**Portable vacuum aspiration pump with waste bottle**

**Who and why**
- Cell-culture and teaching laboratories draw spent medium and wash liquid from dishes, flasks and plates. Many have no house vacuum, and move the work between benches.

**What it must do**
- Pull at least 35 L/min of free air at the case's suction port, and reach 100 mbar absolute or lower.
- Let the user set the vacuum and read it.
- Collect at least 2.5 L of watery waste. Liquid must not reach the pump, even when nobody is watching.
- Start and stop by hand or foot; no mains voltage at the foot.
- Suction is opened with one thumb, under 10 N, and can stay open without holding.

**Fits with**
- Standard 200 µL pipette tips, singly or eight at a time for 96-well plates (9 mm pitch). Eight used tips come off without being touched.
- Silicone hose, 7 mm bore and 12 mm outside.
- 230 V, 50 Hz supply.

**Size and carrying**
- At most 620 x 270 mm on the bench and 400 mm high, without hoses and cord.
- At most 14 kg, carried in one hand with the bottle in place.
- Whatever the hand holds must bear four times the unit's weight.

**Cleaning and surroundings**
- Indoor bench use; the case is wiped with ethanol.
- Everything the waste touches can be rinsed and steam-sterilised at 121 °C for 20 minutes.
- No oil in the pumped air.

**Business**
- 1,500 units a year.
- Works cost at most EUR 450, including the suction accessories.

The designer's answer:

**What the brief turns into**

I design for 38 L/min, which leaves room above the 35 asked for. At full vacuum, about 0.93 bar below the room, the loads are:
- Lid: 0.093 MPa on a 157 mm mouth is 1,800 N.
- Piston: 0.093 MPa on a 66 mm bore is 318 N.
- Handle: I hold the unit to 12 kg and the waste adds 3 kg, so four times the weight is 15 x 9.81 x 4 = 589 N.

**1. The bottle stands beside the case**

The case is 232 mm deep and the bottle's rim 164 mm wide. In front, the bottle would make the unit 396 mm deep, against 270. On top, it would stand above 550 mm, against 400. Beside the case, the whole is about 551 mm wide.

The bottle rests on the bench. A 40 mm wide steel tongue on the case enters a pocket under its rim with 1.5 mm of room above. It takes the bottle's weight only when the case is lifted.

**2. Two cylinders in series**

The air must be free of oil, so I use rocking pistons with dry PTFE cups. A 66 mm bore and 10 mm stroke sweep 34.2 cm³, or 49.6 L/min at 1,450 rpm.

One cylinder gives that flow but not the vacuum. The 1 mm over the piston, the gap round its retainer, and the valve pocket and port hold about 5.6 cm³. At constant temperature this air expands to 1,013 x 5.6 / 39.8 = 143 mbar, before any leak. Two cylinders in parallel double the flow and stop at the same pressure. In series, the second lowers the pressure that the first works against.

**3. One motor, and the same cylinder twice**

A double-shaft induction motor of a standard frame carries a cylinder at each end, with the cranks 180° apart. Crankcase, rod, head and valve plate are the same at both ends, so each die-casting tool serves 3,000 pieces a year. Only the cooling fans differ in hand, because both must blow inward.

Starting against full vacuum takes 318 N x 5 mm = 1.6 N·m, and about 0.3 for the cups. The motor is ordered with 2.5 N·m.

The cup's 0.5 mm lip points down, so room air presses it on the aluminium sleeve. The valves are 0.1 mm stainless flappers over 6 mm ports.

**4. Two barriers against liquid**

- A polypropylene float rises 12.4 mm in a guide under the lid and shuts the vacuum port. It needs no power, and goes into the steriliser with the lid. A level sensor would put wiring on a part that is steamed.
- The port shuts with the liquid 31 mm under the rim. The bottle's bore there is 129 to 142 mm over 211 mm of height, which leaves 3.0 L after the raised floor.
- A water-repellent 0.2 µm filter sits in the hose to the case.

Bottle and lid are clear polycarbonate, 3.5 mm thick, so the level can be seen. A silicone lip seals the lid, and room air presses it on.

**5. Setting the vacuum by letting air in**

A brass needle bleeds room air into the line. It moves 4 mm in four turns between its seat and a stop screw. The 63 mm gauge, needle and start button share a panel sloped at 45°.

**6. A case that can be moulded**

The panel's brow overhangs the lower front by 32 mm. A cover drawn upward would lock on its tool there, so it draws forward, and the back is a separate moulding. Cover, back and base are flame-retardant ABS, nominally 3 mm thick.

The glass-filled nylon handle has a 93 mm opening. Its two M6 screws end in a 270 mm wide steel plate, which spreads the lift under the cover's top. The cover's own screws stand in front of the handle and behind it.

The handle stands 45 mm left of the case's middle, toward the bottle. I estimate that the unit, at 11 kg, balances 20 mm left of the middle with the bottle empty. Three litres of waste, 262 mm out, move that point to (11 x 20 + 3 x 262) / 14 = 72 mm. The weight hangs about 210 mm below the grip, so a handle over the middle would let the full unit tilt about 19°. Here it tilts about 7° either way. The inlet barb stands behind the handle's left leg, where it and its hose leave the fingers free.

**7. Mains stays in the case**

A two-pole rocker, a fuse and the cord enter through the base's right wall. A foot switch on a mains cable would bring 230 V to the floor. An air-operated switch lies in parallel with the panel button instead, and only an air tube goes to the pedal. Motor, pump plate and button are earthed.

**8. A thumb valve that vacuum hardly loads**

The handpiece has a 5 mm spool with equal O-rings above and below the passage. A single ring would leave 0.093 x 19.6 mm² = 1.8 N of vacuum load on the stem. The rings also keep the spring dry. The spring gives 5.3 N shut and 6.6 N open over 3 mm. A quarter turn of the pressed button puts its lug under a ledge and holds the valve open.

One tapered socket takes the single-tip adaptor or the eight-channel head. The head's ejector moves 4 mm and is meant to push all eight tips loose, so that they drop off.

**How the pieces are made**

- **Injection moulding:** case, bottle, lid, filter shells, fans and most of the suction kit. It asks for even walls, draft, and gates away from seals.
- **Die casting, then machining:** crankcases, rods and heads, with stock on their seats.
- **Turning and milling:** sleeves, cups, retainers, valve plates, regulator and spool.
- **Laser cutting, with bends where needed:** pump plate, backing plate, bottle holder, flappers and their restraints. The cost aim rules out stamping dies at this volume.
- **Sintering:** eccentrics with their counterweights.
- **Bought:** motor, capacitor, bearings, 80 mm case fan, gauge, switches, air pedal, hoses, fittings, O-rings and filter membrane.

**Order of assembly**

1. Build both cylinders on the motor, ending with valve plates and heads. Tighten the head screws crosswise to 2.5 N·m.
2. Mount the pump on its steel plate over four rubber isolators, and fix the plate to the base through the feet.
3. Fit the rocker, fuse, pedal switch and cord to the base.
4. Fit films, accessory caddy, bottle holder, backing plate, handle, inlet barb and controls to the cover.
5. Lower the cover, join the last hose and plug through the open back, then close it.
6. Assemble the lid with its float; add bottle, filter and hoses.
7. Assemble the suction kit and add the air pedal. Test earth, vacuum, flow and float.

**Check against the brief**

The changes that this list calls for before release aren't in the model yet: it still has the parallel switches, a lid that is only pushed on, a float closed only by its pad, and the shut-off at 3.0 L.

- **Flow, 35 L/min:** to be tested. I estimate 38 at the case's port; the filter lowers it at the bottle.
- **100 mbar:** to be tested.
- **Setting and reading the vacuum:** met, with a four-turn needle and a gauge.
- **2.5 L:** met, 3.0 L at shut-off.
- **No liquid in the pump:** to be tested. Air trapped in the float pushes on its pad with 0.093 x 123 mm² = 11.4 N, and the pad's plug should hold about 13 N. That margin is thin, so the float must get a welded polypropylene cap that takes this load off the plug.
- **Hand start, no mains at the foot:** met.
- **Foot start and stop:** missed so far, and still to be tested with the bought air pedal. Its switch lies in parallel with the button, so while one is on, the other can't stop the pump; the rocker always can. Before release both must become latching change-over switches, so that either one starts or stops the pump. Still to be worked out are the two wires that then join them, a fourth way in the terminal block and a fourth contact in the plug between base and cover.
- **Thumb force under 10 N:** to be tested; estimated at 7 to 8 N with greased rings. The valve locks open.
- **Tips, plates and hose:** met. The cones are 9 mm apart and widen from 4.75 to 5.45 mm, so a tip's 5.2 mm mouth wedges on them, and the barbs and tapers for the hose are 8.4 to 8.8 mm at their widest.
- **Touch-free ejection:** to be tested; eight tight tips may need 35 N or more, and after about 2.4 mm of push they must drop by their own weight. If they cling, the stroke must grow to about 8 mm, which strips them off the cones.
- **230 V, 50 Hz:** met, motor and case fan are ordered for 230 V, and 1,450 rpm is a four-pole motor's speed at 50 Hz.
- **Size:** met, about 551 x 232 x 348 mm against 620 x 270 x 400, without the hoses and the filter that hangs in them.
- **14 kg, carried in one hand:** to be weighed; estimated at 11 kg with the bottle empty, and at 14 kg with three litres of waste, which leaves nothing to spare. A longer float and guide must shut the port nearer 2.5 L, which saves up to 0.5 kg. The handle stands between the two balance points, and the unit tilts about 7° either way.
- **Handle, four times the weight:** to be tested at 589 N.
- **Lifting the bottle:** not safe yet. The lid is only pushed on, so the bottle must be lifted by its body, yet the lid's grip invites a hand and could let a full bottle drop. Before release the lid must lock to the bottle, and the lock must bear four times the full bottle's weight: with 3.0 kg of waste and about 0.7 kg of bottle and lid, 3.7 x 9.81 x 4 = 145 N. Still to be worked out is a lock that carries this, stands the steriliser and can't be left open unnoticed.
- **Ethanol and steam:** to be tested, above all how many cycles the acetal kit and the polycarbonate stand. The valve plug must come out first.
- **Bottle and lid at full vacuum:** not shown. The stress in the lid, under its 1,800 N, and in the bottle's floor must be worked out, and both tried new and after steaming.
- **No oil in the air:** met, the cups run dry.
- **EUR 450:** not costed. The repeated cylinder, the standard motor frame and the laser-cut sheet parts serve it.

Trade-offs I accept:
- The head screws stand close to the sleeve, and more than 2.5 N·m would bend the crankcase's deck round it.
- A wet filter has to be replaced.

design.py (build123d, millimetres) builds the pieces and their assembly, and ends with product, the parts list, where each made piece names the folder of its shop programs. Its other words: bodies: what moves as one, the first standing still; joins: how the copies of a body hold; joints: a tree, each at 0 in the pose drawn; after: joints that move first; stops: copies that meet at the end of a range; loops: pins that close a linkage; followers: pushed along until they touch; springs: their two ends; order: each copy with the way it comes from, and how far; show: about six seconds of the product at work; along: threaded on before the wire is fixed; beside: lies by the product; bends: pressed aside as the other moves; limbs: a latch, tab or flap that bends as part of its piece; carries: the load of its use; yearly: how many are made in a year; spec: the ratings, loads, sizes and flows of such a product; turn: leaves its place by turning; harnesses: wires and cables with their ends, holds and runs, cut to length. Part 1 of 3:

FILE: design.py
"""Portable vacuum aspirator: two-stage rocking-piston pump, 3 L waste bottle, filter and suction kit."""
from functools import cache
from math import cos, radians, sqrt, tan

from build123d import *


# ---- Case
CASE_W, CASE_D, CORNER, WALL, DRAFT = 333, 200, 15, 3, 0.6
FOOT_H, SEAM_Z, SHOULDER_Z, TOP_Z, CROWN_W = 20, 62, 305, 308, 276
BOW, SCOOP_R, SCOOP_Z, BLEND_R, EDGE_R = 32, 96, 146, 30, 7
PANEL_Y, PANEL_Z = -97, 258  # middle of the gauge, on a 45 degree panel
BACK_Y = CASE_D / 2 - CORNER  # the back is a moulding of its own, so that the brow's core can draw
LAP, PLAY, BASE_DRAFT = 3, 0.2, 2
LAP_ROOM, BACK_RIM = 1.2, 3.7  # the back's tongue clears the cover's lip by what two mouldings of this height can differ
POST_XS, POST_Y, POST_Z, BOSS_H, PILOT = (-120, 0, 120), 90, SEAM_Z + LAP, 15, 3.4
SIDE_POST = (157.3, 72)  # a screw near each rear corner of the cover, so that the handle lifts between its screws
POSTS = [*[Pos(x, s * POST_Y) * Rot(0, 0, 90 - 90 * s) for s in (-1, 1) for x in POST_XS], *[Pos(s * SIDE_POST[0], SIDE_POST[1]) * Rot(0, 0, -90 * s) for s in (-1, 1)]]
FEET = [(x, y) for x in (-136, 136) for y in (-73, 73)]
FOOT_D, FOOT_WEB, SPACER_D = 25, 6, 7
FLOOR_VENT_AT, VENT_PITCH, BACK_VENT_X, BACK_VENT_Z = (100, 0), 6.5, 90, 190
CASE_FAN_AT, CASE_FAN_W, CASE_FAN_H, CASE_FAN_PITCH, DUCT_D = (-96, -28), 80, 25, 71.5, 76  # draws through the floor
CASE_FAN_SCREWS = [(CASE_FAN_AT[0] + s * CASE_FAN_PITCH / 2, CASE_FAN_AT[1] - s * CASE_FAN_PITCH / 2) for s in (-1, 1)]
HANDLE_L, HANDLE_W, HANDLE_H, HANDLE_LEG, HANDLE_BAR, HANDLE_FLOOR, DRAIN_D = 137, 22, 40, 22, 7, 4, 3
HANDLE_GAP, HANDLE_UNDER = HANDLE_L / 2 - HANDLE_LEG, HANDLE_H - HANDLE_BAR
HANDLE_WINDOW = [(-HANDLE_GAP, 0), (HANDLE_GAP, 0), (HANDLE_GAP - 0.5, HANDLE_UNDER, 4), (0.5 - HANDLE_GAP, HANDLE_UNDER, 4)]
HANDLE_HOLES = [(s * (HANDLE_L - HANDLE_LEG) / 2, 0) for s in (-1, 1)]
HANDLE_X = -45  # toward the bottle, between the balance points with it empty and full
HANDLE_SCREWS = [(HANDLE_X + x, y) for x, y in HANDLE_HOLES]
HANDLE_DRAINS = [Pos(x, HANDLE_W / 2, HANDLE_FLOOR + DRAIN_D / 2 + 0.1) * Rot(-90, 0, 0) for x, y in HANDLE_HOLES]
SHEET, CLINCH_HOLE = 2, {3: 4.2, 4: 5.4, 6: 8.7}
BACKER_W, BACKER_FRONT, BACKER_REAR, BACKER_LEG, BACKER_NUT_X, BACKER_NUT_DOWN = 270, -18, 82, 30, 110, 20
CADDY_L, CADDY_OUT, CADDY_H, CADDY_LOW, CADDY_TAB, CADDY_Z, CADDY_WALL = 162, 40, 78, 64, 18, 119, 2.5
CADDY_SLOT = [(6.2, CADDY_H), (7.5, CADDY_LOW - 10, 4), (16.5, CADDY_LOW - 10, 4), (17.8, CADDY_H)]  # for the lead
CADDY_NOTCH = [(-32, CADDY_LOW + 2), (-21, CADDY_LOW - 9, 4), (21, CADDY_LOW - 9, 4), (32, CADDY_LOW + 2)]
CADDY_HOLES = [(y, z) for z in (68, -11) for y in (-61, 0, 61)]
FILM, BADGE, BADGE_Z, LABEL, LABEL_AT = 0.3, (46, 15, 1.5), 95, (102, 10, 2), (-25, 68)
OVERLAY = [(-136, 39, 4), (-133, -14, 18), (0, -52, 400), (133, -14, 18), (136, 39, 4)]

# ---- Controls and electrics
CONTROL_X, CONTROL_UP, GAUGE_D, GAUGE_DEEP, GAUGE_STUDS, BUTTON_D, BUTTON_TRAVEL = 96, 8, 63, 26, 40, 22, 2.5
BEHIND = -WALL - FILM
G18, G18_PITCH = 9.73, 0.907  # ISO 228 G1/8
FITTING_AXIS, FITTING_TIP, FITTING_BORE = 13, 19, 5.5
REG_D, REG_NECK, REG_TOP, REG_SEAT, REG_END, REG_SPIGOT = 21, 16, 5, -32, -35, 8
REG_THREAD, REG_TAPPED, REG_BORE, ORIFICE, REG_TURNS, REG_STOP_D, REG_STOP_Z, REG_BLEED_Z = 10, 16, 8, 3, 4, 4, -16, -30
REG_LEAD_IN = [(REG_THREAD - 1, -18.5), (REG_BORE, -20)]  # 18 degrees, ISO 3601-2; the O-ring passes the stop screw's hole unsqueezed
KNOB_D, KNOB_H, KNOB_Z, KNOB_SHAFT, KNOB_WALL = 30, 19, 6, 6, 2.5
INLET_AT, INLET_D, INLET_FLATS, INLET_H, INLET_THREAD, INLET_SHANK = (HANDLE_X - 52, 42), 17, 15, 11, 12, 14
FUSE_AT, PEDAL_AT, ROCKER_AT, CORD_AT, FITTING_HOLE = (-70, 44), (-47, 44), (-5, 43), (46, 45), 12.6
ROCKER_HOLE, ROCKER_SWING = (30, 22), 14
SWITCH_DEEP, ROCKER_PIVOT, ROCKER_STOP, TRUNNION_D, POLE_YS, BARREL_D, BARREL_L = 20, -1, -5.5, 2.5, (-5, 5), 4.8, 12
TAB_W, TAB_T, TAB_L, TAB_PITCH = 4.8, 0.8, 6.5, 7.5  # IEC 61210 tabs 4.8 x 0.8
CRADLE_DROP, SEESAW_L, SEESAW_NECK, SEESAW_TILT = 15, 17, 3, 12  # each pole's blade tips on its cradle, and opens 3 mm
HORN_GAP, HORN_W, HORN_H = 6.15, 2, 3.2  # the rocker's barrel swings between two horns of the blade, and forces it over if it sticks
PLUNGER_D, PLUNGER_L, PLUNGER_NOSE, PLUNGER_BORE = 3.1, 6, 1, 3.2
ROCKER_SPRING = dict(wire=0.4, outer=3, active_coils=12, free_length=11.5, fitted_length=8, rate=1.24)
CRADLE_Z = ROCKER_PIVOT - CRADLE_DROP
CONTACT_Z = CRADLE_Z - TAB_PITCH * tan(radians(SEESAW_TILT))
PLUNGER_TIP = PLUNGER_NOSE + (CRADLE_DROP * cos(radians(SEESAW_TILT)) - 1.5 * TAB_T - PLUNGER_NOSE) / cos(radians(ROCKER_SWING / 2 + SEESAW_TILT))
CORD_L, CORD_ROWS, CORD_XS = 1800, range(170, 411, 60), (40, -165)
PLUG_AT = (-220, CORD_ROWS[-1], 18)
PLATE, PLATE_Z = (288, 164, 8), 28
BLOCK_AT, BLOCK_PITCH, CAPACITOR_AT, EARTH_AT = (70, -60), 12, (-37, -67), (112, 72)
CAPACITOR, LUG_T, LOCK_WASHER_T, EARTH_ZS = (50, 30, 52), 0.8, 0.8, (0.8, 5.6)  # the supply's earth lug, and the bonds' lug above its nut
BLOCK_HOLES = [(BLOCK_AT[0], BLOCK_AT[1] + s * BLOCK_PITCH / 2) for s in (-1, 1)]

# ---- Pump: 66 bore x 10 stroke at 1450 rpm sweeps 50 L/min, for 38 at the inlet
MOTOR_D, MOTOR_L, MOTOR_H, MOTOR_FOOT, SHAFT_D, SHAFT_SHOULDER, SHAFT_OUT, FLAT = 112, 150, 63, 8, 11, 14, 54, 4.5  # IEC 63 frame
SPIGOT_D, FLANGE_D, FLANGE_PCD = 60, 90, 75  # IEC B14 face FT75
PUMP_Y, ISOLATOR_H = 15, 15
ISOLATORS = [(x, PUMP_Y + y) for x in (-40, 40) for y in (-50, 50)]
SHAFT_Z = PLATE_Z + SHEET + ISOLATOR_H + MOTOR_H
BORE, THROW, CYLINDER_OUT = 66, 5, 20
CRANKCASE_W, CRANKCASE_L, CRANKCASE_BACK, DECK, DECK_T, ROD_SLOT, CAST_DRAFT = 98, 58, 5, 56, 7.5, 30, 1
BEARING_ID, BEARING_OD, BEARING_W = 25, 47, 12  # 6005
COLLAR_D, COLLAR_H, WEIGHT_R, WEIGHT_T, WEIGHT_TOP, CORED_D = 30, 2, 29, 10, 22, 8.6
ROD_L, ROD_EYE, PISTON_D, CUP_T, CUP_HOLE, CUP_LIP, RETAINER_D, RETAINER_T, SINK_D = 74, 55, BORE - 4, 1, 40, 3.5, BORE - 2, 6, 13.5
CUP_D, CUP_H, CUP_WALL, CUP_SET = BORE + 0.6, 6.5, 0.5, 0.9  # the thin lip presses on the sleeve, and full vacuum spreads it by 0.3 more a side
EYE_D, EYE_LIP, EYE_LIP_D, LEAD_IN = BEARING_OD - 0.05, 1.5, 43, 0.5  # the bearing is pressed onto the lip with retaining compound; the eye stays tight to 90 C
AIR_WINDOW = [(20, 46.5, 1.5), (43.5, 23, 1.5), (43.5, 46.5, 3)]  # in the crankcase's back: the fan's air goes on over the motor
AIR_SLOT = (16, CYLINDER_OUT, 2 * DECK)  # in its underside, for air and the set screw's key
SLEEVE_D, SLEEVE_L, SLEEVE_SEAT = 73, 32, 2
HEAD_W, HEAD_R, HEAD_FLANGE, HEAD_H, PORT_H, HEAD_BOLTS = 76, 7, 4, 16, 22, 58  # the head screws stand close to the sleeve, and take 2.5 Nm crosswise
VALVE_T, PORT_X, PORT_D, FLAP_L, FLAP_W, FLAP_T, POCKET = 10, 14, 6, 16, 10, 0.1, (12, 30, 2.5)
GROOVE_D, GROOVE_W, GROOVE_DEEP, GASKET_T, GASKET_SET, GASKET, RECESS = (BORE + SLEEVE_D) / 2, 2, 1.2, 1, 0.8, (61, 61, 18.5), (62, 62, 19)
FLAP_HOLE, FLAP_TAPPED, RESTRAINT_T, RESTRAINT_FLAT, RESTRAINT_ANGLE = 3.2, 5.3, 1, 7, 10
CHAMBERS = [[(2 * s, -27, 3), (27 * s, -27, 15), (27 * s, 27, 15), (2 * s, 27, 3)] for s in (1, -1)]
FAN_D, FAN_H, FAN_HUB, FAN_SEAT, BLADES = 82, 12, 17, 7, 6
BLADE_CHORDS = [(FAN_HUB / 2 - 1.5, 3), (FAN_D / 2 - 2, 13)]
GATE_TAB_D, FAN_GATE = 3.4, (0, FLAT + 2, FAN_H + 2)
WEIGHT = [(-WEIGHT_R, -4, 3), (-WEIGHT_R, -WEIGHT_R, 20), (WEIGHT_R, -WEIGHT_R, 20), (WEIGHT_R, -4, 3), (16, -4, 7), (16, WEIGHT_TOP, 12), (-16, WEIGHT_TOP, 12), (-16, -4, 7)]
SET_SCREW_Z = BEARING_W + COLLAR_H + WEIGHT_T / 2
JOURNAL_Z = CYLINDER_OUT - BEARING_W / 2
FAN_Z = JOURNAL_Z + BEARING_W + COLLAR_H + WEIGHT_T
CLIP_GROOVE, CLIP_D, CLIP_T = 9, 18.5, 1.1  # DIN 6799
VALVE_Z = DECK - SLEEVE_SEAT + SLEEVE_L
HEAD_Z = VALVE_Z + VALVE_T

# ---- Bottle, lid, filter and hoses
JAR_OUT, JAR_H, JAR_WALL, JAR_BOTTOM_D, JAR_TOP_D, RIM_D, RIM_H = 96, 246, 3.5, 136, 150, 164, 24
HOOK_W, HOOK_OUT, HOOK_TOP, HOOK_POINT, HOOK_MOUTH, HOLDER_TOP, HOLDER_LOW, HOLDER_ZS = 40, 12.5, 241.5, (5, 10), 7.5, 216, 110, (130, 198)
SKIRT_D, SKIRT_H, DOME_H = 156, 18, 22
SEAL_SEAT, SEAL_D, SEAL_Z, SEAL_H, LID_TAB, LID_TAB_ANGLE = 150, 158.2, -15, 5, (15, 30), 45
ARCH_SPAN, ARCH_H, ARCH_X = 112, 53, (0, 14, 30, 32)
VACUUM_AT, VACUUM_HUB, SEAT_Z, LIQUID_AT, LIQUID_D, LIQUID_TOP = (-17, 0), 44, -1, (-28, -43), 12, 30
ELBOW_D, ELBOW_H, ELBOW_SOCKET, ELBOW_AXIS, ELBOW_ARM, ELBOW_TAPER = 17, 20, 8, 14, 14, 1 / 13
GUIDE_D, GUIDE_NECK, GUIDE_L, GUIDE_THREAD, GUIDE_WALL, WINDOW_Z, WINDOW_D = 20, 22, 86, 9, 1.6, 66, 8
FLOAT_D, FLOAT_L, PAD_T, PAD_PLUG, PAD_HOLLOW = 14.5, 50, 2.5, 7.5, 6  # it floats 22 deep and shuts at 3 L, 31 under the rim
GUIDE_Z = DOME_H - JAR_WALL - GUIDE_L
FLOAT_TRAVEL = SEAT_Z - (GUIDE_Z + GUIDE_WALL + FLOAT_L + PAD_T)
HOSE_D, HOSE_BORE, BARB_D, BARB_BORE, BARB_L = 12, 7, 8.4, 4.5, 18
FILTER_D, FILTER_RIM, FILTER_HUB, FILTER_AT, FILTER_TILT, FILTER_RIBS, MEMBRANE_D = 54, 5, 11, (-264, 1, 368), 17, 10, 49
HOSE_TOP, HOSES_OFF = (-168, 20, 461), 120

# ---- Suction kit
GRIP_T, GRIP_WALL, GRIP_END, GRIP_NOSE, GRIP_TOP, GRIP_FIN, RUN_D, BRANCH_D = 18.5, 1.5, 96, -18, 22, -45, 13, 15
GRIP = [(GRIP_END + 10, 8.4), (40, 10, 25), (9, GRIP_TOP - 3, 3), (9, GRIP_TOP + 10), (-9, GRIP_TOP + 10), (-9, GRIP_TOP - 3, 3), (GRIP_NOSE, 10, 3), (GRIP_NOSE - 10, 10),
        (GRIP_NOSE - 10, -10), (GRIP_NOSE + 1, -10, 2), (-9, GRIP_FIN, 10), (-9, GRIP_FIN - 10), (9, GRIP_FIN - 10), (9, GRIP_FIN, 10), (27, -10, 12), (GRIP_END + 10, -8.4)]
FIN_RECESS, FIN_RECESS_W = [(-20, -12.5), (-20, -39), (-6, -39), (-6, -12.5)], 9  # open to the grip's hollow, which it drains
NOSE_THREAD, NOSE_PITCH, NOSE_L, NOSE_PILOT, NOSE_GLAND, NUT_D, NUT_L, NUT_GAP = 16, 1.5, 19, (14, 2), (12.3, 2.4), 24, 27, 0.8
SHANK_D, SHANK_TAPER, ADAPTOR_IN, STEM_IN = 9, 1 / 40, 15, 21  # the nose's socket, and how deep each shank wedges in it
SPOOL_D, SPOOL_SEAT, SPOOL_TOP, SPOOL_FOOT, SPOOL_TRAVEL, CHAMBER_D, PLUG_BORE, PASSAGE, PASSAGE_OFF = 5, 0.3, 28, -12, 3, 8.8, 10, 2.8, 2.5
KEY_D, KEY_H, KEY_Z, PLUG_D, PLUG_THREAD, PLUG_L, PLUG_FLOOR, TAIL_FIT, TAIL_IN, TAIL_CONE = 12.6, 14, 17, 12, 7, 39, 13, 9.5, 10, 21
VALVE_GATE = (12, KEY_Z - SPOOL_TRAVEL, 0)
PLUG_SLOT, PLUG_VENT, STEM_BORE, CANNULA_WALL, CANNULA_WAIST = 1.5, 1.3, 3.5, 0.2, (1.45, 2, 5)
LUG_R, LUG_ROOM, LUG_W, LUG_H, LEDGE, NOTCH = 7.5, 0.7, 3, 3.3, 17.5, 0.5  # pressed and turned, the button's lug rests in a notch under a ledge and keeps the valve open
CONE_D, CONE_TAPER, CONE_L, TIP_BORE, PITCH = 4.75, 0.07, 10, 5.2, 9  # tip cone 200, tip 200, pitch 9
CHANNELS = [(k - 3.5) * PITCH for k in range(8)]
ADAPTOR_L, ADAPTOR_SHANK, HUB_L, CANNULA_D, CANNULA_L, CANNULA_IN = 69, 27, 46, 1.6, 48, 9
BAR_L, BAR_W, GALLERY, BAR_SEAT, BAR_BOSS, STEM_D, STEM_SPIGOT, STEM_TIP = 74, 8, 4, 5, 15, 8, 6, 8
STEM_END, STEM_NECK, STEM_FLANGE, STEM_FLANGE_Z, UNION_D, UNION_L, UNION_DEEP = 60, 10, 13.5, 35, 20, 15.5, 13
HOOD_W, HOOD_L, HOOD_H, HOOD_WALL, NECK_W, EJECTOR_END, EJECT = 79, 13, 13, 2, 15, 29, 4
CONE_SLOT = [(-3.4, -HOOD_H / 2), (3.4, -HOOD_H / 2), (2.85, 3, 2.8), (-2.85, 3, 2.8)]
VALVE_SPRING = dict(wire=0.5, outer=4.6, active_coils=18, free_length=32, fitted_length=SPOOL_FOOT - GRIP_FIN - PLUG_FLOOR)  # 5.3 N shut, 6.6 N open
BULKHEAD = BAR_BOSS + EJECT
EJECTOR_SPRING = dict(wire=0.7, outer=11, active_coils=4, free_length=20, fitted_length=BULKHEAD - BAR_SEAT)

# ---- Turned outlines, as (diameter, z)
NEEDLE = [(1.4, REG_SEAT - 3), (ORIFICE, REG_SEAT), (5.4, REG_SEAT + 4.5), (REG_BORE - 0.1, REG_SEAT + 4.5), (REG_BORE - 0.1, -10), (REG_THREAD, -9),
          (REG_THREAD, 7), (REG_THREAD - 2, 8), (KNOB_SHAFT, 8), (KNOB_SHAFT, 15.5), (KNOB_SHAFT - 1, 16)]
NEEDLE_GROOVES = [(5.5, REG_SEAT + 5.5, REG_SEAT + 7.5), (4.6, REG_STOP_Z - REG_STOP_D / 2 - REG_TURNS, REG_STOP_Z + REG_STOP_D / 2 + 0.5)]
REG_BODY = [(G18 - 1.2, REG_END - REG_SPIGOT), (G18, REG_END - REG_SPIGOT + 0.6), (G18, REG_END), (REG_D, REG_END), (REG_D, BEHIND),
            (REG_NECK, BEHIND), (REG_NECK, REG_TOP - 0.6), (REG_NECK - 1.2, REG_TOP)]
REG_RELIEFS = [(8.4, REG_END - 2, REG_END)]
# Equal rings above and below the passage balance the spool and keep the spring dry; vacuum draws the seat ring onto its cone.
SPOOL = [(3.4, SPOOL_FOOT - 2), (3.4, SPOOL_FOOT), (SPOOL_D - 0.15, SPOOL_FOOT), (SPOOL_D - 0.15, -2.5), (6.6, -2.5), (6.6, -1.3), (SPOOL_D - 0.15, -1.3), (SPOOL_D - 0.15, SPOOL_TOP - 1), (3.6, SPOOL_TOP)]
SEAT_GROOVE, SPOOL_WAIST, RING_GROOVES = (3.6, -1.3, 0.2), (3, 1, 7.5), [(3.25, 9.5, 11), (3.25, -10, -8.5)]
VALVE_BORE = [(PLUG_BORE + 0.7, GRIP_FIN), (PLUG_BORE, GRIP_FIN + PLUG_L), (CHAMBER_D + 0.1, GRIP_FIN + PLUG_L), (CHAMBER_D, SPOOL_SEAT - 1.2), (SPOOL_D + 2.4, SPOOL_SEAT - 1.2), (SPOOL_D - 0.8, SPOOL_SEAT + 0.4)]
PLUG = [(PLUG_D, 0), (PLUG_D, PLUG_THREAD - 0.6), (PLUG_BORE - 0.15, PLUG_THREAD + 0.5), (PLUG_BORE - 0.15, PLUG_L)]
PLUG_GROOVE = (7.7, PLUG_L - 3.5, PLUG_L - 1.5)
GALLERY_BORE = [(GALLERY - 0.06, -BAR_L / 2), (GALLERY - 0.06, GALLERY - BAR_L / 2), (3.2, 0), (GALLERY - 0.06, BAR_L / 2 - GALLERY), (GALLERY - 0.06, BAR_L / 2)]
GALLERY_PLUG = [(GALLERY, 0), (GALLERY, 0.5 - GALLERY), (GALLERY - 1, -GALLERY)]
CUP = [(BORE - 1.6, 0), (BORE - 0.6, CUP_T), (CUP_D, CUP_H), (CUP_D - 2 * CUP_WALL, CUP_H), (BORE - 0.6 - 2 * CUP_WALL, CUP_T), (CUP_HOLE, CUP_T), (CUP_HOLE, 0)]
RETAINER = [(CUP_HOLE - 0.2, 0), (CUP_HOLE - 0.2, CUP_SET), (RETAINER_D, CUP_SET), (RETAINER_D, RETAINER_T - 0.5), (RETAINER_D - 1, RETAINER_T)]  # its spigot lands on the crown
SEAL = [(SEAL_SEAT - 0.3, 0), (SKIRT_D - 0.6, 0), (SEAL_D, SEAL_H), (SEAL_D - 2.8, SEAL_H), (SEAL_SEAT + 3, 2.2), (SEAL_SEAT + 2.2, 2.2), (SEAL_SEAT + 2, SEAL_H), (SEAL_SEAT - 0.3, SEAL_H)]
JOURNAL = [(BEARING_ID - 0.6, 0), (BEARING_ID + 0.01, 1), (BEARING_ID + 0.01, BEARING_W)]
ELBOW_BORE = [(LIQUID_D - 0.1 + ELBOW_TAPER * (ELBOW_SOCKET - z), z) for z in (0, ELBOW_H - 2.5)]  # wedges on the lid's cone, with 3 to spare


def barb(z, crest=BARB_D, length=BARB_L):
    """Three teeth, from the root at z to the tip."""
    return [(crest - 1.4, z)] + [(d, z + length * (k + f) / 3) for k in range(3) for d, f in ((crest, 0.3), (crest - 1.4, 1))]


def shank(deep):
    """Diameter of the nose's taper at that depth."""
    return SHANK_D - SHANK_TAPER * deep


ADAPTOR = [(SHANK_D - 1.2, 0), (shank(ADAPTOR_IN - 0.5), 0.5), (shank(ADAPTOR_IN - ADAPTOR_SHANK), ADAPTOR_SHANK), (7.5, ADAPTOR_SHANK + 1),
           (CONE_D + CONE_TAPER * CONE_L, ADAPTOR_L - CONE_L), (CONE_D, ADAPTOR_L)]
STEM = [(STEM_SPIGOT - 1, STEM_TIP), (STEM_SPIGOT, STEM_TIP + 0.5), (STEM_SPIGOT, BAR_BOSS), (STEM_D, BAR_BOSS), (STEM_D, EJECTOR_END + WALL), (STEM_NECK, EJECTOR_END + WALL),
        (STEM_NECK, STEM_FLANGE_Z), (STEM_FLANGE, STEM_FLANGE_Z), (STEM_FLANGE, STEM_END - STEM_IN - 2), (shank(-2), STEM_END - STEM_IN - 2), (shank(STEM_IN - 0.5), STEM_END - 0.5), (SHANK_D - 1.5, STEM_END)]
INLET = [*barb(-INLET_SHANK, length=-12)[::-1], (INLET_THREAD - 1.2, -INLET_SHANK), (INLET_THREAD, 0.6 - INLET_SHANK), (INLET_THREAD, 0),
         (INLET_D, 0), (INLET_D, INLET_H - 1.5), (INLET_D - 3, INLET_H), *barb(INLET_H)]
TAIL = [(TAIL_FIT - 0.6, -TAIL_IN), (TAIL_FIT + 0.1, 1 - TAIL_IN), (TAIL_FIT + 0.1, 0), (16, 0), (10, 12), *barb(TAIL_CONE)]

# ---- Where things sit; each frame's z points away from its face
LEAN = tan(radians(DRAFT))
FLIP, ALONG_X, ALONG_Y = Rot(180, 0, 0), Plane.YZ.location, Rot(-90, 0, 0)
TOP = Pos(0, 0, TOP_Z) * Rot(DRAFT, 0, 0)
RIGHT = Pos(CASE_W / 2, 0) * Rot(0, 0, -DRAFT) * ALONG_X
LEFT = Pos(-CASE_W / 2, 0) * Rot(0, 0, 180 + DRAFT) * ALONG_X
BASE_SIDE = RIGHT * Pos(0, SEAM_Z) * Rot(BASE_DRAFT, 0, 0) * Pos(0, -SEAM_Z)
SWITCH = BASE_SIDE * Pos(ROCKER_AT)
ROCKER = SWITCH * Pos(0, 0, ROCKER_PIVOT) * Rot(0, -ROCKER_SWING / 2, 0)
POLES = [SWITCH * Pos(0, y) for y in POLE_YS]
CONTACTS = [at * Pos(-TAB_PITCH, 0) for at in POLES]
SEESAWS = [at * Pos(0, 0, CRADLE_Z) * Rot(0, SEESAW_TILT, 0) for at in POLES]
PLUNGERS = [ROCKER * Pos(0, y, -PLUNGER_TIP) for y in POLE_YS]
PANEL = Pos(0, PANEL_Y, PANEL_Z) * Rot(45, 0, 0)
PANEL_HOLES = [((0, 0), GAUGE_D + 0.6), ((-CONTROL_X, CONTROL_UP), REG_NECK + 0.4), ((CONTROL_X, CONTROL_UP), BUTTON_D + 0.4)]
GAUGE, REGULATOR, BUTTON = (PANEL * Pos(*at, FILM) for at, d in PANEL_HOLES)
TEES = [GAUGE * Pos(0, 0, -GAUGE_DEEP - 10) * FLIP * Rot(0, 0, -60), REGULATOR * Pos(0, 0, REG_END) * FLIP * Rot(0, 0, 60)]  # the hose between them is a free arch
BACKER = TOP * Pos(0, 0, -WALL)
BACKER_NUTS = [Pos(x, BACKER_REAR, -BACKER_NUT_DOWN) * ALONG_Y for x in (-BACKER_NUT_X, BACKER_NUT_X)]
CADDY = Pos(CASE_W / 2, 0, CADDY_Z) * Rot(0, 0, -DRAFT)
BED = Pos(0, 0, PLATE_Z + SHEET)
TIES = [BED * Pos(70, 10), BACKER * Pos(85, 10, -SHEET) * FLIP, BED * Pos(-8, -41) * Rot(0, 0, 90), BED * Pos(66, 56)]
SHAFT = Pos(0, PUMP_Y, SHAFT_Z)
ENDS = [SHAFT * Rot(0, 0, a) * Pos(MOTOR_L / 2, 0) * ALONG_X for a in (180, 0)]  # first stage, second stage
CRANKS = [end * Rot(0, 0, a) for end, a in zip(ENDS, (0, 180))]
RODS = [end * Pos(0, e, CYLINDER_OUT) for end, e in zip(ENDS, (THROW, -THROW))]
PISTONS = [at * Pos(0, ROD_L) * ALONG_Y for at in RODS]
CYLINDERS = [end * Pos(0, 0, CYLINDER_OUT) * ALONG_Y * Rot(0, 0, a) for end, a in zip(ENDS, (180, 0))]  # intakes toward the back
INTAKES = [at * Pos(PORT_X, -FLAP_L / 2, VALVE_Z + POCKET[2]) * Rot(0, 180, 0) for at in CYLINDERS]
EXHAUSTS = [at * Pos(-PORT_X, -FLAP_L / 2, VALVE_Z + VALVE_T) for at in CYLINDERS]
PORTS = [at * Pos(x, 0, HEAD_Z + PORT_H) for at in CYLINDERS for x in (PORT_X, -PORT_X)]
ELBOWS = [at * Rot(0, 0, a) for at, a in zip(PORTS, (15, -90, 90))]  # the pump hose clears the backing plate's edge
JAR = Pos(-CASE_W / 2, 0) * Rot(0, 0, DRAFT) * Pos(-JAR_OUT, 0)
HOLDER_REACH = JAR_OUT - (JAR_BOTTOM_D + (JAR_TOP_D - JAR_BOTTOM_D) * (HOLDER_LOW + SHEET / 2) / (JAR_H - RIM_H)) / 2
HOLDER = [(HOLDER_LOW, HOLDER_REACH), (HOLDER_LOW, SHEET / 2), (HOLDER_TOP, SHEET / 2), (HOLDER_TOP, HOOK_OUT), (HOOK_TOP, HOOK_OUT)]
BACKER_LINE = [(BACKER_FRONT, -SHEET / 2), (BACKER_REAR - SHEET / 2, -SHEET / 2), (BACKER_REAR - SHEET / 2, -BACKER_LEG)]
RESTRAINT = [(-FLAP_W / 2, RESTRAINT_T / 2), (RESTRAINT_FLAT, RESTRAINT_T / 2), (RESTRAINT_FLAT + 14, RESTRAINT_T / 2 + 14 * tan(radians(RESTRAINT_ANGLE)))]
LID = JAR * Pos(0, 0, JAR_H)
GUIDE = LID * Pos(*VACUUM_AT, GUIDE_Z)
LID_PORT = LID * Pos(*VACUUM_AT, VACUUM_HUB)
LID_ELBOW = LID * Pos(*LIQUID_AT, LIQUID_TOP - ELBOW_SOCKET) * Rot(0, 0, -90)
CASE_PORT = TOP * Pos(*INLET_AT)
FILTER = Pos(FILTER_AT) * Rot(0, 0, 10) * Rot(0, FILTER_TILT, 0)
HOSE_ARCH = [Pos(HOSE_TOP) * Rot(0, 0, 10) * ALONG_X]
KIT_ANGLE = 70
HANDPIECE = Pos(110, -360, 11.4) * Rot(0, 0, KIT_ANGLE) * Rot(0, 1.25, 0) * Rot(2.8, 0, 0)
VALVE = HANDPIECE * ALONG_Y
NOSE = HANDPIECE * Pos(GRIP_NOSE, 0) * Rot(0, -90, 0)
TAIL_END = HANDPIECE * Pos(GRIP_END, 0) * ALONG_X
COMB = Pos(24, -380, 7) * Rot(0, 0, 90) * Rot(0, -4.7, 0)
UNION = COMB * ALONG_X * Pos(0, 0, STEM_FLANGE_Z + UNION_DEEP) * FLIP
TIP_ADAPTOR = Pos(-46, -420, ADAPTOR[2][0] / 2) * Rot(0, 0, KIT_ANGLE) * ALONG_X
NEEDLE_ADAPTOR = Pos(-62, -325, 4) * Rot(0, 0, KIT_ANGLE + 180) * Rot(0, 2.1, 0) * ALONG_X

# ---- Holes, as (place, diameter)
BACKER_HOLES = [*[(at, CLINCH_HOLE[6]) for at in HANDLE_SCREWS], (INLET_AT, INLET_THREAD + 0.5)]
TOP_HOLES = [*[(at, 6.6) for at in HANDLE_SCREWS], BACKER_HOLES[-1]]
COVER_HOLES = [*[(TOP * Pos(at), d) for at, d in TOP_HOLES], *[(RIGHT * Pos(y, CADDY_Z + z), 4.5) for y, z in CADDY_HOLES], *[(LEFT * Pos(0, z), 4.5) for z in HOLDER_ZS]]
PLATE_HOLES = [*[(at, CLINCH_HOLE[4]) for at in (*FEET, CAPACITOR_AT, *CASE_FAN_SCREWS)], *[(at, 6.6) for at in ISOLATORS],
               *[(at, CLINCH_HOLE[3]) for at in BLOCK_HOLES], (EARTH_AT, 4), (CASE_FAN_AT, DUCT_D)]


# ---- Features
def cut(shape):
    add(shape, mode=Mode.SUBTRACT)


def outline(points):
    """A polygon; a third number rounds that corner."""
    turn = 1 if sum(a[0] * b[1] - a[1] * b[0] for a, b in zip(points, [*points[1:], points[0]])) > 0 else -1
    with BuildSketch() as sketch:
        Polygon(*[p[:2] for p in points[::turn]], align=None)
        for x, y, r in (p for p in points if len(p) == 3):
            fillet(sketch.vertices().sort_by_distance((x, y, 0))[0], r)
    return sketch.face()


def prism(points, z0, z1, plane=Plane.XY, taper=0):
    """An outline at z0, drawn to z1."""
    side = 1 if z1 > z0 else -1
    with BuildPart() as p:
        extrude(outline([(x, side * y, *r) for x, y, *r in points]), abs(z1 - z0), taper=taper)
    return plane.location * Pos(0, 0, z0) * Rot(90 - 90 * side, 0, 0) * p.part


def oblong(w, h, r=0, x=0, y=0):
    return [(x + i * w / 2, y + j * h / 2, r)[:3 if r else 2] for i, j in ((-1, -1), (1, -1), (1, 1), (-1, 1))]


def turned(points):
    """A closed outline of (diameter, z), revolved about z."""
    with BuildPart() as p:
        with BuildSketch(Plane.XZ):
            add(outline([(d / 2, *rest) for d, *rest in points]))
        revolve(axis=Axis.Z)
    return p.part


def spindle(points, bore=0, grooves=()):
    with BuildPart() as p:
        add(turned([(bore, points[0][1]), *points, (bore, points[-1][1])]))
        for d, z0, z1 in grooves:
            cut(rod(4 * d, z0, z1, bore=d))
    return p.part


def rod(d, z0, z1, end=None, bore=0):
    return turned([(bore, z0), (d, z0), (end or d, z1), (bore, z1)])


def hexagon(flats, z0, z1, bore=0):
    with BuildPart() as p:
        with BuildSketch(Plane.XY.offset(z0)):
            RegularPolygon(flats / 2, 6, major_radius=False)
            if bore:
                Circle(bore / 2, mode=Mode.SUBTRACT)
        extrude(amount=z1 - z0)
    return p.part


def folded(middle, width, t):
    """A strip along x, bent along its middle line of (y, z), one thickness in radius."""
    with BuildPart() as p:
        with BuildLine(Plane.YZ) as line:
            FilletPolyline(middle, radius=1.5 * t)
        path = line.wire() if abs(line.wire().center().X) < 1e-6 else Plane.YZ * line.wire()
        with BuildSketch(Plane(path @ 0, x_dir=(1, 0, 0), z_dir=path % 0)):
            Rectangle(width, t)
        sweep(path=path)
    return p.part


def plan(inset, bowed=False):
    """The case's outline from above."""
    front, rear = (CASE_W / 2 - CORNER + s * BACK_Y * LEAN for s in (-1, 1))
    with BuildSketch() as sketch:
        with BuildLine():
            Polyline((front, -BACK_Y), (rear, BACK_Y), (-rear, BACK_Y), (-front, -BACK_Y), close=not bowed)
            if bowed:
                ThreePointArc((-front, -BACK_Y), (0, -BACK_Y - BOW), (front, -BACK_Y))
        make_face()
        offset(amount=CORNER - inset)
    return sketch.sketch


# ---- Case
@cache
def hood(inset):
    """The form of cover and back, inset from the outer skin."""
    def roof(z, r):
        panel = PANEL_Z - PANEL_Y - inset * sqrt(2)
        y = (z - inset - panel) / (1 - LEAN)
        return [(y, panel + y, r - inset), (-CASE_D, panel - CASE_D), (-CASE_D, 0), (CASE_D, 0)]

    with BuildPart() as crown:
        add(prism([(BACK_Y, TOP_Z - inset + BACK_Y * LEAN), *roof(TOP_Z, 2 * BLEND_R), (CASE_D, TOP_Z - inset - 60)], -CASE_W, CASE_W, Plane.YZ))
        ramp = [(CROWN_W / 2 + 18, -inset - 12), (CROWN_W / 2 + 18, -inset - 6), (CROWN_W / 2 - 6, 2 - inset)]
        add(TOP * prism([*ramp, *[(-x, z) for x, z in ramp[::-1]]], EDGE_R - CASE_D / 2, CASE_D, Plane.XZ), mode=Mode.INTERSECT)
    with BuildPart() as p:
        with BuildSketch(Plane.XY.offset(SEAM_Z - inset)):
            add(plan(inset, bowed=True))
        extrude(amount=TOP_Z)
        add(prism([*roof(SHOULDER_Z, BLEND_R), (CASE_D, SHOULDER_Z - inset + CASE_D * LEAN)], -CASE_W, CASE_W, Plane.YZ), mode=Mode.INTERSECT)
        walls = [f for f in p.faces() if abs(f.normal_at().Z) < 1e-3]
        fillet([e for f in walls for e in f.edges() if e.bounding_box().min.Z > SCOOP_Z], EDGE_R - inset)
        with BuildSketch(Plane.YZ):
            with Locations((-CASE_D / 2 - SCOOP_R, SCOOP_Z)):
                Circle(SCOOP_R + inset)
                Rectangle(2 * (SCOOP_R + inset), SCOOP_Z, align=(Align.CENTER, Align.MAX))
        extrude(amount=CASE_W, both=True, mode=Mode.SUBTRACT)
        add(crown.part)
    return p.part


def behind(y, z=0):
    return prism(oblong(2 * CASE_W, CASE_D, y=y + CASE_D / 2), z, 2 * TOP_Z)


@cache
def skin(rim=WALL):
    """Cover and back as one, with the rebate for the base's lip and the screw bosses; rim is the wall of top and sides."""
    hollow = hood(rim)
    brow = hollow.edges().sort_by(Axis.Y)[0]
    with BuildPart() as p:
        add(hood(0))
        cut(Pos(0, rim - WALL) * hollow.fillet(WALL, [brow]))
        cut(hood((WALL - PLAY) / 2) & prism(oblong(2 * CASE_W, 2 * CASE_D), 0, POST_Z))
        to_wall = CASE_D / 2 - WALL - POST_Y
        with Locations([at * Pos(0, 0, POST_Z) for at in POSTS]):
            add(prism([(-4.6, -4.7, 4), (4.6, -4.7, 4), (4.9, to_wall + 1), (-4.9, to_wall + 1)], BOSS_H, 0, taper=DRAFT))
            cut(rod(PILOT + 0.1, 0, BOSS_H, end=PILOT - 0.2))
            cut(prism(oblong(5.4, 3.2, y=to_wall - 1.4), 0, BOSS_H, taper=DRAFT))
    return p.part


def make_cover(drilled=True):
    with BuildPart() as p:
        add(skin())
        cut(behind(BACK_Y))
        cut(hood((WALL - PLAY) / 2) & behind(BACK_Y - LAP))
        cut([PANEL * Pos(at) * rod(d, -WALL - 1, 1) for at, d in PANEL_HOLES])
        if drilled:
            cut([at * rod(d, -WALL - 1, 1) for at, d in COVER_HOLES])
    return p.part


def make_back():
    with BuildPart() as p:
        add(skin(BACK_RIM) & behind(BACK_Y - LAP + PLAY))
        cut(behind(0) - behind(BACK_Y) - hood((WALL - PLAY) / 2 + LAP_ROOM))
        deep = CASE_D / 2 - BACKER_REAR
        with Locations([BACKER * at for at in BACKER_NUTS]):
            add(rod(14, 0, deep - 2, end=15))
            cut(spindle([(4.5, 0), (4.5, WALL), (9.5, WALL), (10.5, deep + 1)]))
        with BuildSketch(Plane.XZ.offset(-CASE_D / 2)):
            with Locations((-BACK_VENT_X, BACK_VENT_Z), (BACK_VENT_X, BACK_VENT_Z)), GridLocations(10, 56, 9, 2):
                SlotOverall(46, 4, rotation=90)
        extrude(amount=WALL, mode=Mode.SUBTRACT)
    return p.part


def tray(inset):
    with BuildPart() as p:
        with BuildSketch(Plane.XY.offset(SEAM_Z)):
            add(plan(inset))
        extrude(amount=FOOT_H + inset - SEAM_Z, taper=BASE_DRAFT)
        fillet(p.faces().sort_by(Axis.Z)[0].edges(), EDGE_R - inset)
    return p.part


def make_base():
    floor = FOOT_H + WALL
    with BuildPart() as p:
        add(tray(0))
        cut(tray(WALL))
        with BuildSketch(Plane.XY.offset(SEAM_Z)):
            add(plan((WALL + PLAY) / 2))
            cut(plan(WALL))
        extrude(amount=LAP - PLAY)
        for at in POSTS:
            add(at * rod(14.6, FOOT_H + 1, SEAM_Z, end=13.2) & tray(1))
            add(at * prism(oblong(9, 8, y=6), FOOT_H + 1, SEAM_Z, taper=1) & tray(1))
        with Locations(POSTS):
            add(rod(13.2, SEAM_Z, POST_Z, end=13))
            cut(spindle([(10.2, FOOT_H), (8.8, SEAM_Z), (4.6, SEAM_Z), (4.6, POST_Z)]))
        with Locations(FEET):  # bosses, ribs and vents
            add(rod(11, floor, PLATE_Z, end=10.6))
            cut(rod(4.5, FOOT_H, PLATE_Z))
        with GridLocations(108, 0, 2, 1):
            add(prism(oblong(2, PLATE[1]), floor, PLATE_Z, taper=1))
        add(Pos(CASE_FAN_AT) * turned([(DUCT_D, floor), (DUCT_D + 4, floor), (DUCT_D + 3.7, PLATE_Z), (DUCT_D + 0.3, PLATE_Z)]))
        with BuildSketch(Plane.XY.offset(FOOT_H)):
            for y in (k * VENT_PITCH for k in range(-5, 6)):
                with Locations(CASE_FAN_AT, FLOOR_VENT_AT), Locations((0, y)):
                    SlotOverall(round(sqrt(DUCT_D ** 2 - 4 * y ** 2)) - 8, 4)
        extrude(amount=WALL, mode=Mode.SUBTRACT)
        side = Plane.YZ.offset(CASE_W / 2)
        cut(BASE_SIDE * prism(oblong(28, 27, 6, CORD_AT[0], ROCKER_AT[1]), 0.5, -1, taper=20))
        cut(prism(oblong(*ROCKER_HOLE, 1, *ROCKER_AT), -2 * WALL, WALL, side))
        with Locations([side.location * Pos(at) for at in (FUSE_AT, PEDAL_AT, CORD_AT)]):
            cut(rod(FITTING_HOLE, -2 * WALL, WALL))
    return p.part


def make_foot():
    with BuildPart() as p:
        add(spindle([(FOOT_D - 3, 0, 2.5), (FOOT_D, FOOT_H)], bore=SPACER_D - 0.4))
        cut(rod(12, 0, FOOT_H - FOOT_WEB, end=11))
    return p.part


def make_handle(drilled=True):
    half = HANDLE_L / 2
    with BuildPart() as p:
        add(prism(oblong(HANDLE_L, HANDLE_W, 2), 0, HANDLE_H, taper=DRAFT))
        slope = [(half + 12, 0), (half - 16, HANDLE_H, 5)]
        add(prism([*slope, *[(-x, *rest) for x, *rest in slope[::-1]]], -HANDLE_W, HANDLE_W, Plane.XZ), mode=Mode.INTERSECT)
        cut(prism(HANDLE_WINDOW, -HANDLE_W, HANDLE_W, Plane.XZ))
        with GridLocations(0, 8.8, 1, 2):
            cut(prism(oblong(2 * HANDLE_GAP - 1, 6.2, 1), HANDLE_UNDER - 5, HANDLE_H - WALL, taper=1))
        with Locations(HANDLE_HOLES):
            cut(prism(oblong(16.5, 16.5, 2), HANDLE_H, HANDLE_FLOOR, taper=DRAFT))
            cut(rod(6.6, 0, HANDLE_FLOOR))
        if drilled:
            cut([at * rod(DRAIN_D, -WALL - 1, 0) for at in HANDLE_DRAINS])
    return p.part


def make_backing_plate():
    with BuildPart() as p:
        add(folded(BACKER_LINE, BACKER_W, SHEET))
        cut([Pos(at) * rod(d, -SHEET, 0) for at, d in BACKER_HOLES])
        with Locations(BACKER_NUTS):
            cut(rod(CLINCH_HOLE[4], -SHEET, 0))
    return p.part


def make_pump_plate():
    with BuildPart() as p:
        add(prism(oblong(*PLATE), 0, SHEET))
        cut([Pos(at) * rod(d, 0, SHEET) for at, d in PLATE_HOLES])
    return p.part


def hook_corners(top):
    """What is cut from the tongue's end, so that it finds the bottle's pocket."""
    return [[(s * HOOK_W / 2, top), (s * (HOOK_W / 2 - HOOK_POINT[0]), top), (s * HOOK_W / 2, top - HOOK_POINT[1])] for s in (-1, 1)]


def make_bottle_holder():
    with BuildPart() as p:
        add(folded(HOLDER, HOOK_W, SHEET))
        cut([prism(corner, HOOK_OUT - SHEET, HOOK_OUT + SHEET) for corner in hook_corners(HOOK_TOP)])
        with Locations([(0, z) for z in HOLDER_ZS]):
            cut(rod(4.5, 0, SHEET))
    return p.part


def caddy_back(z):
    """Thickness of the caddy's drafted back at that height."""
    return CADDY_WALL + LEAN * (CADDY_H - z if z > 0 else CADDY_TAB + z)


def caddy_form():
    half = CADDY_L / 2
    with BuildPart() as p:
        add(prism([(-10, -half), (CADDY_OUT, -half, 5), (CADDY_OUT, half, 5), (-10, half)], CADDY_H, 0, taper=DRAFT))
        fillet(p.faces().sort_by(Axis.Z)[0].edges(), 3)
    return p.part


def make_caddy():
    with BuildPart() as p:
        add(caddy_form())
        cut(prism(oblong(CADDY_OUT - 2 * CADDY_WALL, CADDY_L - 2 * CADDY_WALL, 2.5, x=CADDY_OUT / 2), CADDY_H, CADDY_WALL, taper=DRAFT))
        fillet(p.edges(Select.LAST).group_by(Axis.Z)[0], CADDY_WALL / 2)
        add(prism(oblong(2 * caddy_back(0), CADDY_L - 20), 0, -CADDY_TAB, taper=DRAFT))
        fillet(p.edges(Select.LAST).group_by(Axis.Z)[-1], CADDY_WALL / 2)
        split(bisect_by=Plane.YZ)
        cut(prism([(4, CADDY_H), (CADDY_OUT - 3, CADDY_LOW), (CADDY_OUT, CADDY_LOW), (CADDY_OUT, CADDY_H)], -CADDY_L, CADDY_L, Plane.XZ))
        cut(prism(CADDY_SLOT, 0, CADDY_L, Plane.XZ))
        cut(prism(CADDY_NOTCH, CADDY_OUT / 2, CADDY_OUT, Plane.YZ))
        with Locations([ALONG_X * Pos(at) for at in CADDY_HOLES]):
            cut(rod(4.5, 0, 4))
    return p.part


def make_film(points, holes=()):
    with BuildPart() as p:
        add(prism(points, 0, FILM))
        for at, d in holes:
            cut(Pos(at) * rod(d, 0, FILM))
    return p.part


def make_inlet():
    with BuildPart() as p:
        add(spindle(INLET, bore=BARB_BORE))
        add(hexagon(INLET_FLATS, INLET[0][1], INLET[-1][1]), mode=Mode.INTERSECT)
    return p.part


def make_regulator_body():
    with BuildPart() as p:
        add(spindle(REG_BODY, bore=ORIFICE, grooves=REG_RELIEFS))
        cut(spindle([(REG_THREAD - 1, REG_TOP), *REG_LEAD_IN, (REG_BORE, REG_SEAT)]))
        cut(rod(REG_THREAD, REG_TOP - REG_TAPPED, REG_TOP))
        cut([Pos(0, 0, z) * ALONG_X * rod(d, 0, REG_D) for d, z in ((REG_STOP_D, REG_STOP_Z), (ORIFICE, REG_BLEED_Z))])  # stop screw, air bleed
    return p.part


def make_needle():  # the stem is knurled for the knob and drawn plain
    return spindle(NEEDLE, grooves=NEEDLE_GROOVES)


def make_knob():
    ceiling = KNOB_H - KNOB_WALL
    with BuildPart() as p:
        add(spindle([(KNOB_D, 0), (KNOB_D - 1.5, KNOB_H, 1.5)]))
        cut(spindle([(KNOB_D - 4.5, 0), (KNOB_D - 6, ceiling, KNOB_WALL / 2), (10.8, ceiling, KNOB_WALL / 2), (10.4, 2)]))
        cut(spindle([(KNOB_SHAFT + 0.05, 2), (KNOB_SHAFT - 0.1, 10), (5.4, 10), (5.2, ceiling, KNOB_WALL / 2)]))
    return p.part


# ---- Pump
def barrel(inset, top, z):
    r = CRANKCASE_W / 2 - inset
    return prism([(-r, -r, r - 4), (r, -r, r - 4), (r, top, 12 - 3 * inset), (-r, top, 12 - 3 * inset)], CRANKCASE_L, z, taper=CAST_DRAFT)


def crankcase_slot(width, start, y):
    return prism([(-width / 2, start, 6), (width / 2, start, 6), (width / 2 + 2, CRANKCASE_L), (-width / 2 - 2, CRANKCASE_L)], 0, y, Plane.XZ)


def make_crankcase(stock=0):
    with BuildPart() as p:
        add(barrel(0, DECK + 2, 1))
        add(rod(FLANGE_D - 1, -stock, 1, end=FLANGE_D))
        add(prism(oblong(HEAD_W, 2 * DECK_T, 1, y=DECK), 1, CYLINDER_OUT - HEAD_W / 2, taper=CAST_DRAFT))
        split(bisect_by=Plane.XZ.offset(-DECK - stock))
        cut(barrel(WALL, DECK - DECK_T, CRANKCASE_BACK))
        cut([crankcase_slot(ROD_SLOT, CRANKCASE_BACK + 3, -2 * DECK), crankcase_slot(*AIR_SLOT)])
        cut([prism([(s * x, y, r) for x, y, r in AIR_WINDOW], CRANKCASE_BACK, 0.5, taper=3) for s in (-1, 1)])
        cut(rod(SPIGOT_D - 2, -stock, CRANKCASE_BACK, end=SPIGOT_D - 1.2))
        if not stock:
            cut(rod(SPIGOT_D, 0, CRANKCASE_BACK))
            with PolarLocations(FLANGE_PCD / 2, 4, 45):
                cut(rod(5.5, 0, CRANKCASE_BACK))
            with Locations(Pos(0, DECK, CYLINDER_OUT) * ALONG_Y):
                cut(rod(SLEEVE_D, -SLEEVE_SEAT, 0))
                with GridLocations(HEAD_BOLTS, HEAD_BOLTS, 2, 2):
                    cut(rod(5, -DECK_T - 3, 0))
    return p.part

def make_eccentric(stock=0):
    with BuildPart() as p:
        with Locations((0, THROW)):
            add(rod(JOURNAL[-1][0] + 2 * stock, 0, BEARING_W) if stock else spindle(JOURNAL))
            add(rod(COLLAR_D - 0.6, BEARING_W, BEARING_W + COLLAR_H, end=COLLAR_D))
        add(prism(WEIGHT, BEARING_W + COLLAR_H, BEARING_W + COLLAR_H + WEIGHT_T))
        Hole((CORED_D if stock else SHAFT_D) / 2)
        if not stock:
            cut(Pos(0, 0, SET_SCREW_Z) * ALONG_Y * rod(6, 0, WEIGHT_R))
    return p.part


def make_rod(stock=0):
    half = BEARING_W / 2
    with BuildPart() as p:
        add(spindle([(ROD_EYE - 0.5, -half - EYE_LIP), (ROD_EYE, 0), (ROD_EYE - 0.4, half)]))
        web = [(-10, 24), (10, 24), (7, ROD_L - 5), (-7, ROD_L - 5)]
        add([prism(web, 0, z, taper=3) for z in (-3, 3)])
        with Locations(Pos(0, ROD_L) * ALONG_Y):
            add(spindle([(5, -22), (12, -18), (12, -6, 2), (PISTON_D, -2.5), (PISTON_D, stock)]))
            cut(rod(4.4, stock, -13, end=3.4) if stock else rod(6, 0, -12))
        cut(rod(EYE_LIP_D, -half - EYE_LIP, half, end=EYE_LIP_D + 0.8))
        if stock:
            cut(rod(EYE_D - 2 * stock, stock / 2 - half, half, end=EYE_D - 2 * stock + 0.6))
        else:
            cut(spindle([(EYE_D, -half), (EYE_D, half - LEAD_IN), (EYE_D + 2 * LEAD_IN, half)]))
    return p.part


def make_cup():  # fitted lip down, so that the air under the piston presses it on the sleeve
    return turned(CUP)


def make_retainer():
    with BuildPart() as p:
        add(spindle(RETAINER))
        with Locations((0, 0, RETAINER_T)):
            CounterSinkHole(3.3, SINK_D / 2, counter_sink_angle=90)  # ISO 10642 M6
    return p.part


SLEEVE = [(SLEEVE_D - 0.1, 0), (SLEEVE_D - 0.1, SLEEVE_L), (BORE, SLEEVE_L), (BORE, 2), (BORE + 1.4, 0)]


def make_sleeve():
    return turned(SLEEVE)


def make_valve_plate():
    with BuildPart() as p:
        add(prism(oblong(HEAD_W, HEAD_W, HEAD_R), 0, VALVE_T))
        cut(rod(GROOVE_D + GROOVE_W, 0, GROOVE_DEEP, bore=GROOVE_D - GROOVE_W))
        cut(prism(oblong(*POCKET[:2], 5, x=PORT_X), 0, POCKET[2]))
        with GridLocations(HEAD_BOLTS, HEAD_BOLTS, 2, 2):
            Hole(2.75)
        with Locations((PORT_X, FLAP_L / 2), (-PORT_X, FLAP_L / 2)):
            Hole(PORT_D / 2)
        with Locations(Pos(PORT_X, -FLAP_L / 2, POCKET[2]), Pos(-PORT_X, -FLAP_L / 2, VALVE_T) * FLIP):
            cut(spindle([(3, 0), (3, FLAP_TAPPED), (2.5, FLAP_TAPPED), (2.5, FLAP_TAPPED + 0.8)]))
    return p.part


def make_flapper():
    with BuildPart() as p:
        with BuildSketch():
            SlotCenterPoint((0, FLAP_L / 2), (0, 0), FLAP_W)
            Circle(FLAP_HOLE / 2, mode=Mode.SUBTRACT)
        extrude(amount=FLAP_T)
    return p.part


def make_restraint():
    with BuildPart() as p:
        add(folded(RESTRAINT, FLAP_W, RESTRAINT_T))
        Hole(FLAP_HOLE / 2)
    return p.part


def make_head_gasket():
    with BuildPart() as p:
        add(prism(oblong(*GASKET), 0, GASKET_T))
        cut([prism(chamber, 0, GASKET_T) for chamber in CHAMBERS])
    return p.part


def make_head(stock=0):
    with BuildPart() as p:
        add(prism(oblong(HEAD_W, HEAD_W, HEAD_R), -stock, HEAD_FLANGE, taper=2))
        add(prism(oblong(60, 60, 18), HEAD_FLANGE, HEAD_H, taper=2))
        fillet(p.faces().sort_by(Axis.Z)[-1].edges(), 3)
        cut([prism(chamber, -stock, HEAD_H - WALL, taper=3) for chamber in CHAMBERS])
        with GridLocations(2 * PORT_X, 0, 2, 1):
            add(rod(18, HEAD_H, PORT_H, end=17.4))
            cut(rod(8.2, HEAD_H - WALL, PORT_H, end=7.2) if stock else rod(G18, HEAD_H - WALL, PORT_H))
        if not stock:
            cut(prism(oblong(*RECESS), 0, GASKET_SET))
            with GridLocations(HEAD_BOLTS, HEAD_BOLTS, 2, 2):
                Hole(2.75)
    return p.part


def blade():
    """One twisted blade."""
    with BuildPart() as p:
        for r, chord in BLADE_CHORDS:
            with BuildSketch(Plane.YZ.offset(r)):
                Polygon((-chord, 1), (chord, FAN_H - 3), (chord, FAN_H - 1), (-chord, 3), align=None)
        loft(ruled=True)
    return p.part


def make_fan(left=False):  # one of each hand, so that both blow into their crankcases
    if left:
        return make_fan().mirror(Plane.YZ)
    with BuildPart() as p:
        add(rod(FAN_HUB, 0, FAN_H, end=FAN_HUB - 0.25))
        with PolarLocations(0, BLADES):
            add(blade())
        cut(rod(SHAFT_D - 0.12, 0, FAN_H) - prism(oblong(SHAFT_D, 4, y=FLAT + 2), 0, FAN_H))
        cut(rod(SHAFT_D + 1, 0, FAN_H - FAN_SEAT, end=SHAFT_D + 0.2))
        add(Pos(FAN_GATE[:2]) * rod(GATE_TAB_D, FAN_H, FAN_GATE[2], end=GATE_TAB_D - 0.2))  # gate tab; it stands free in the clip's mouth
    return p.part
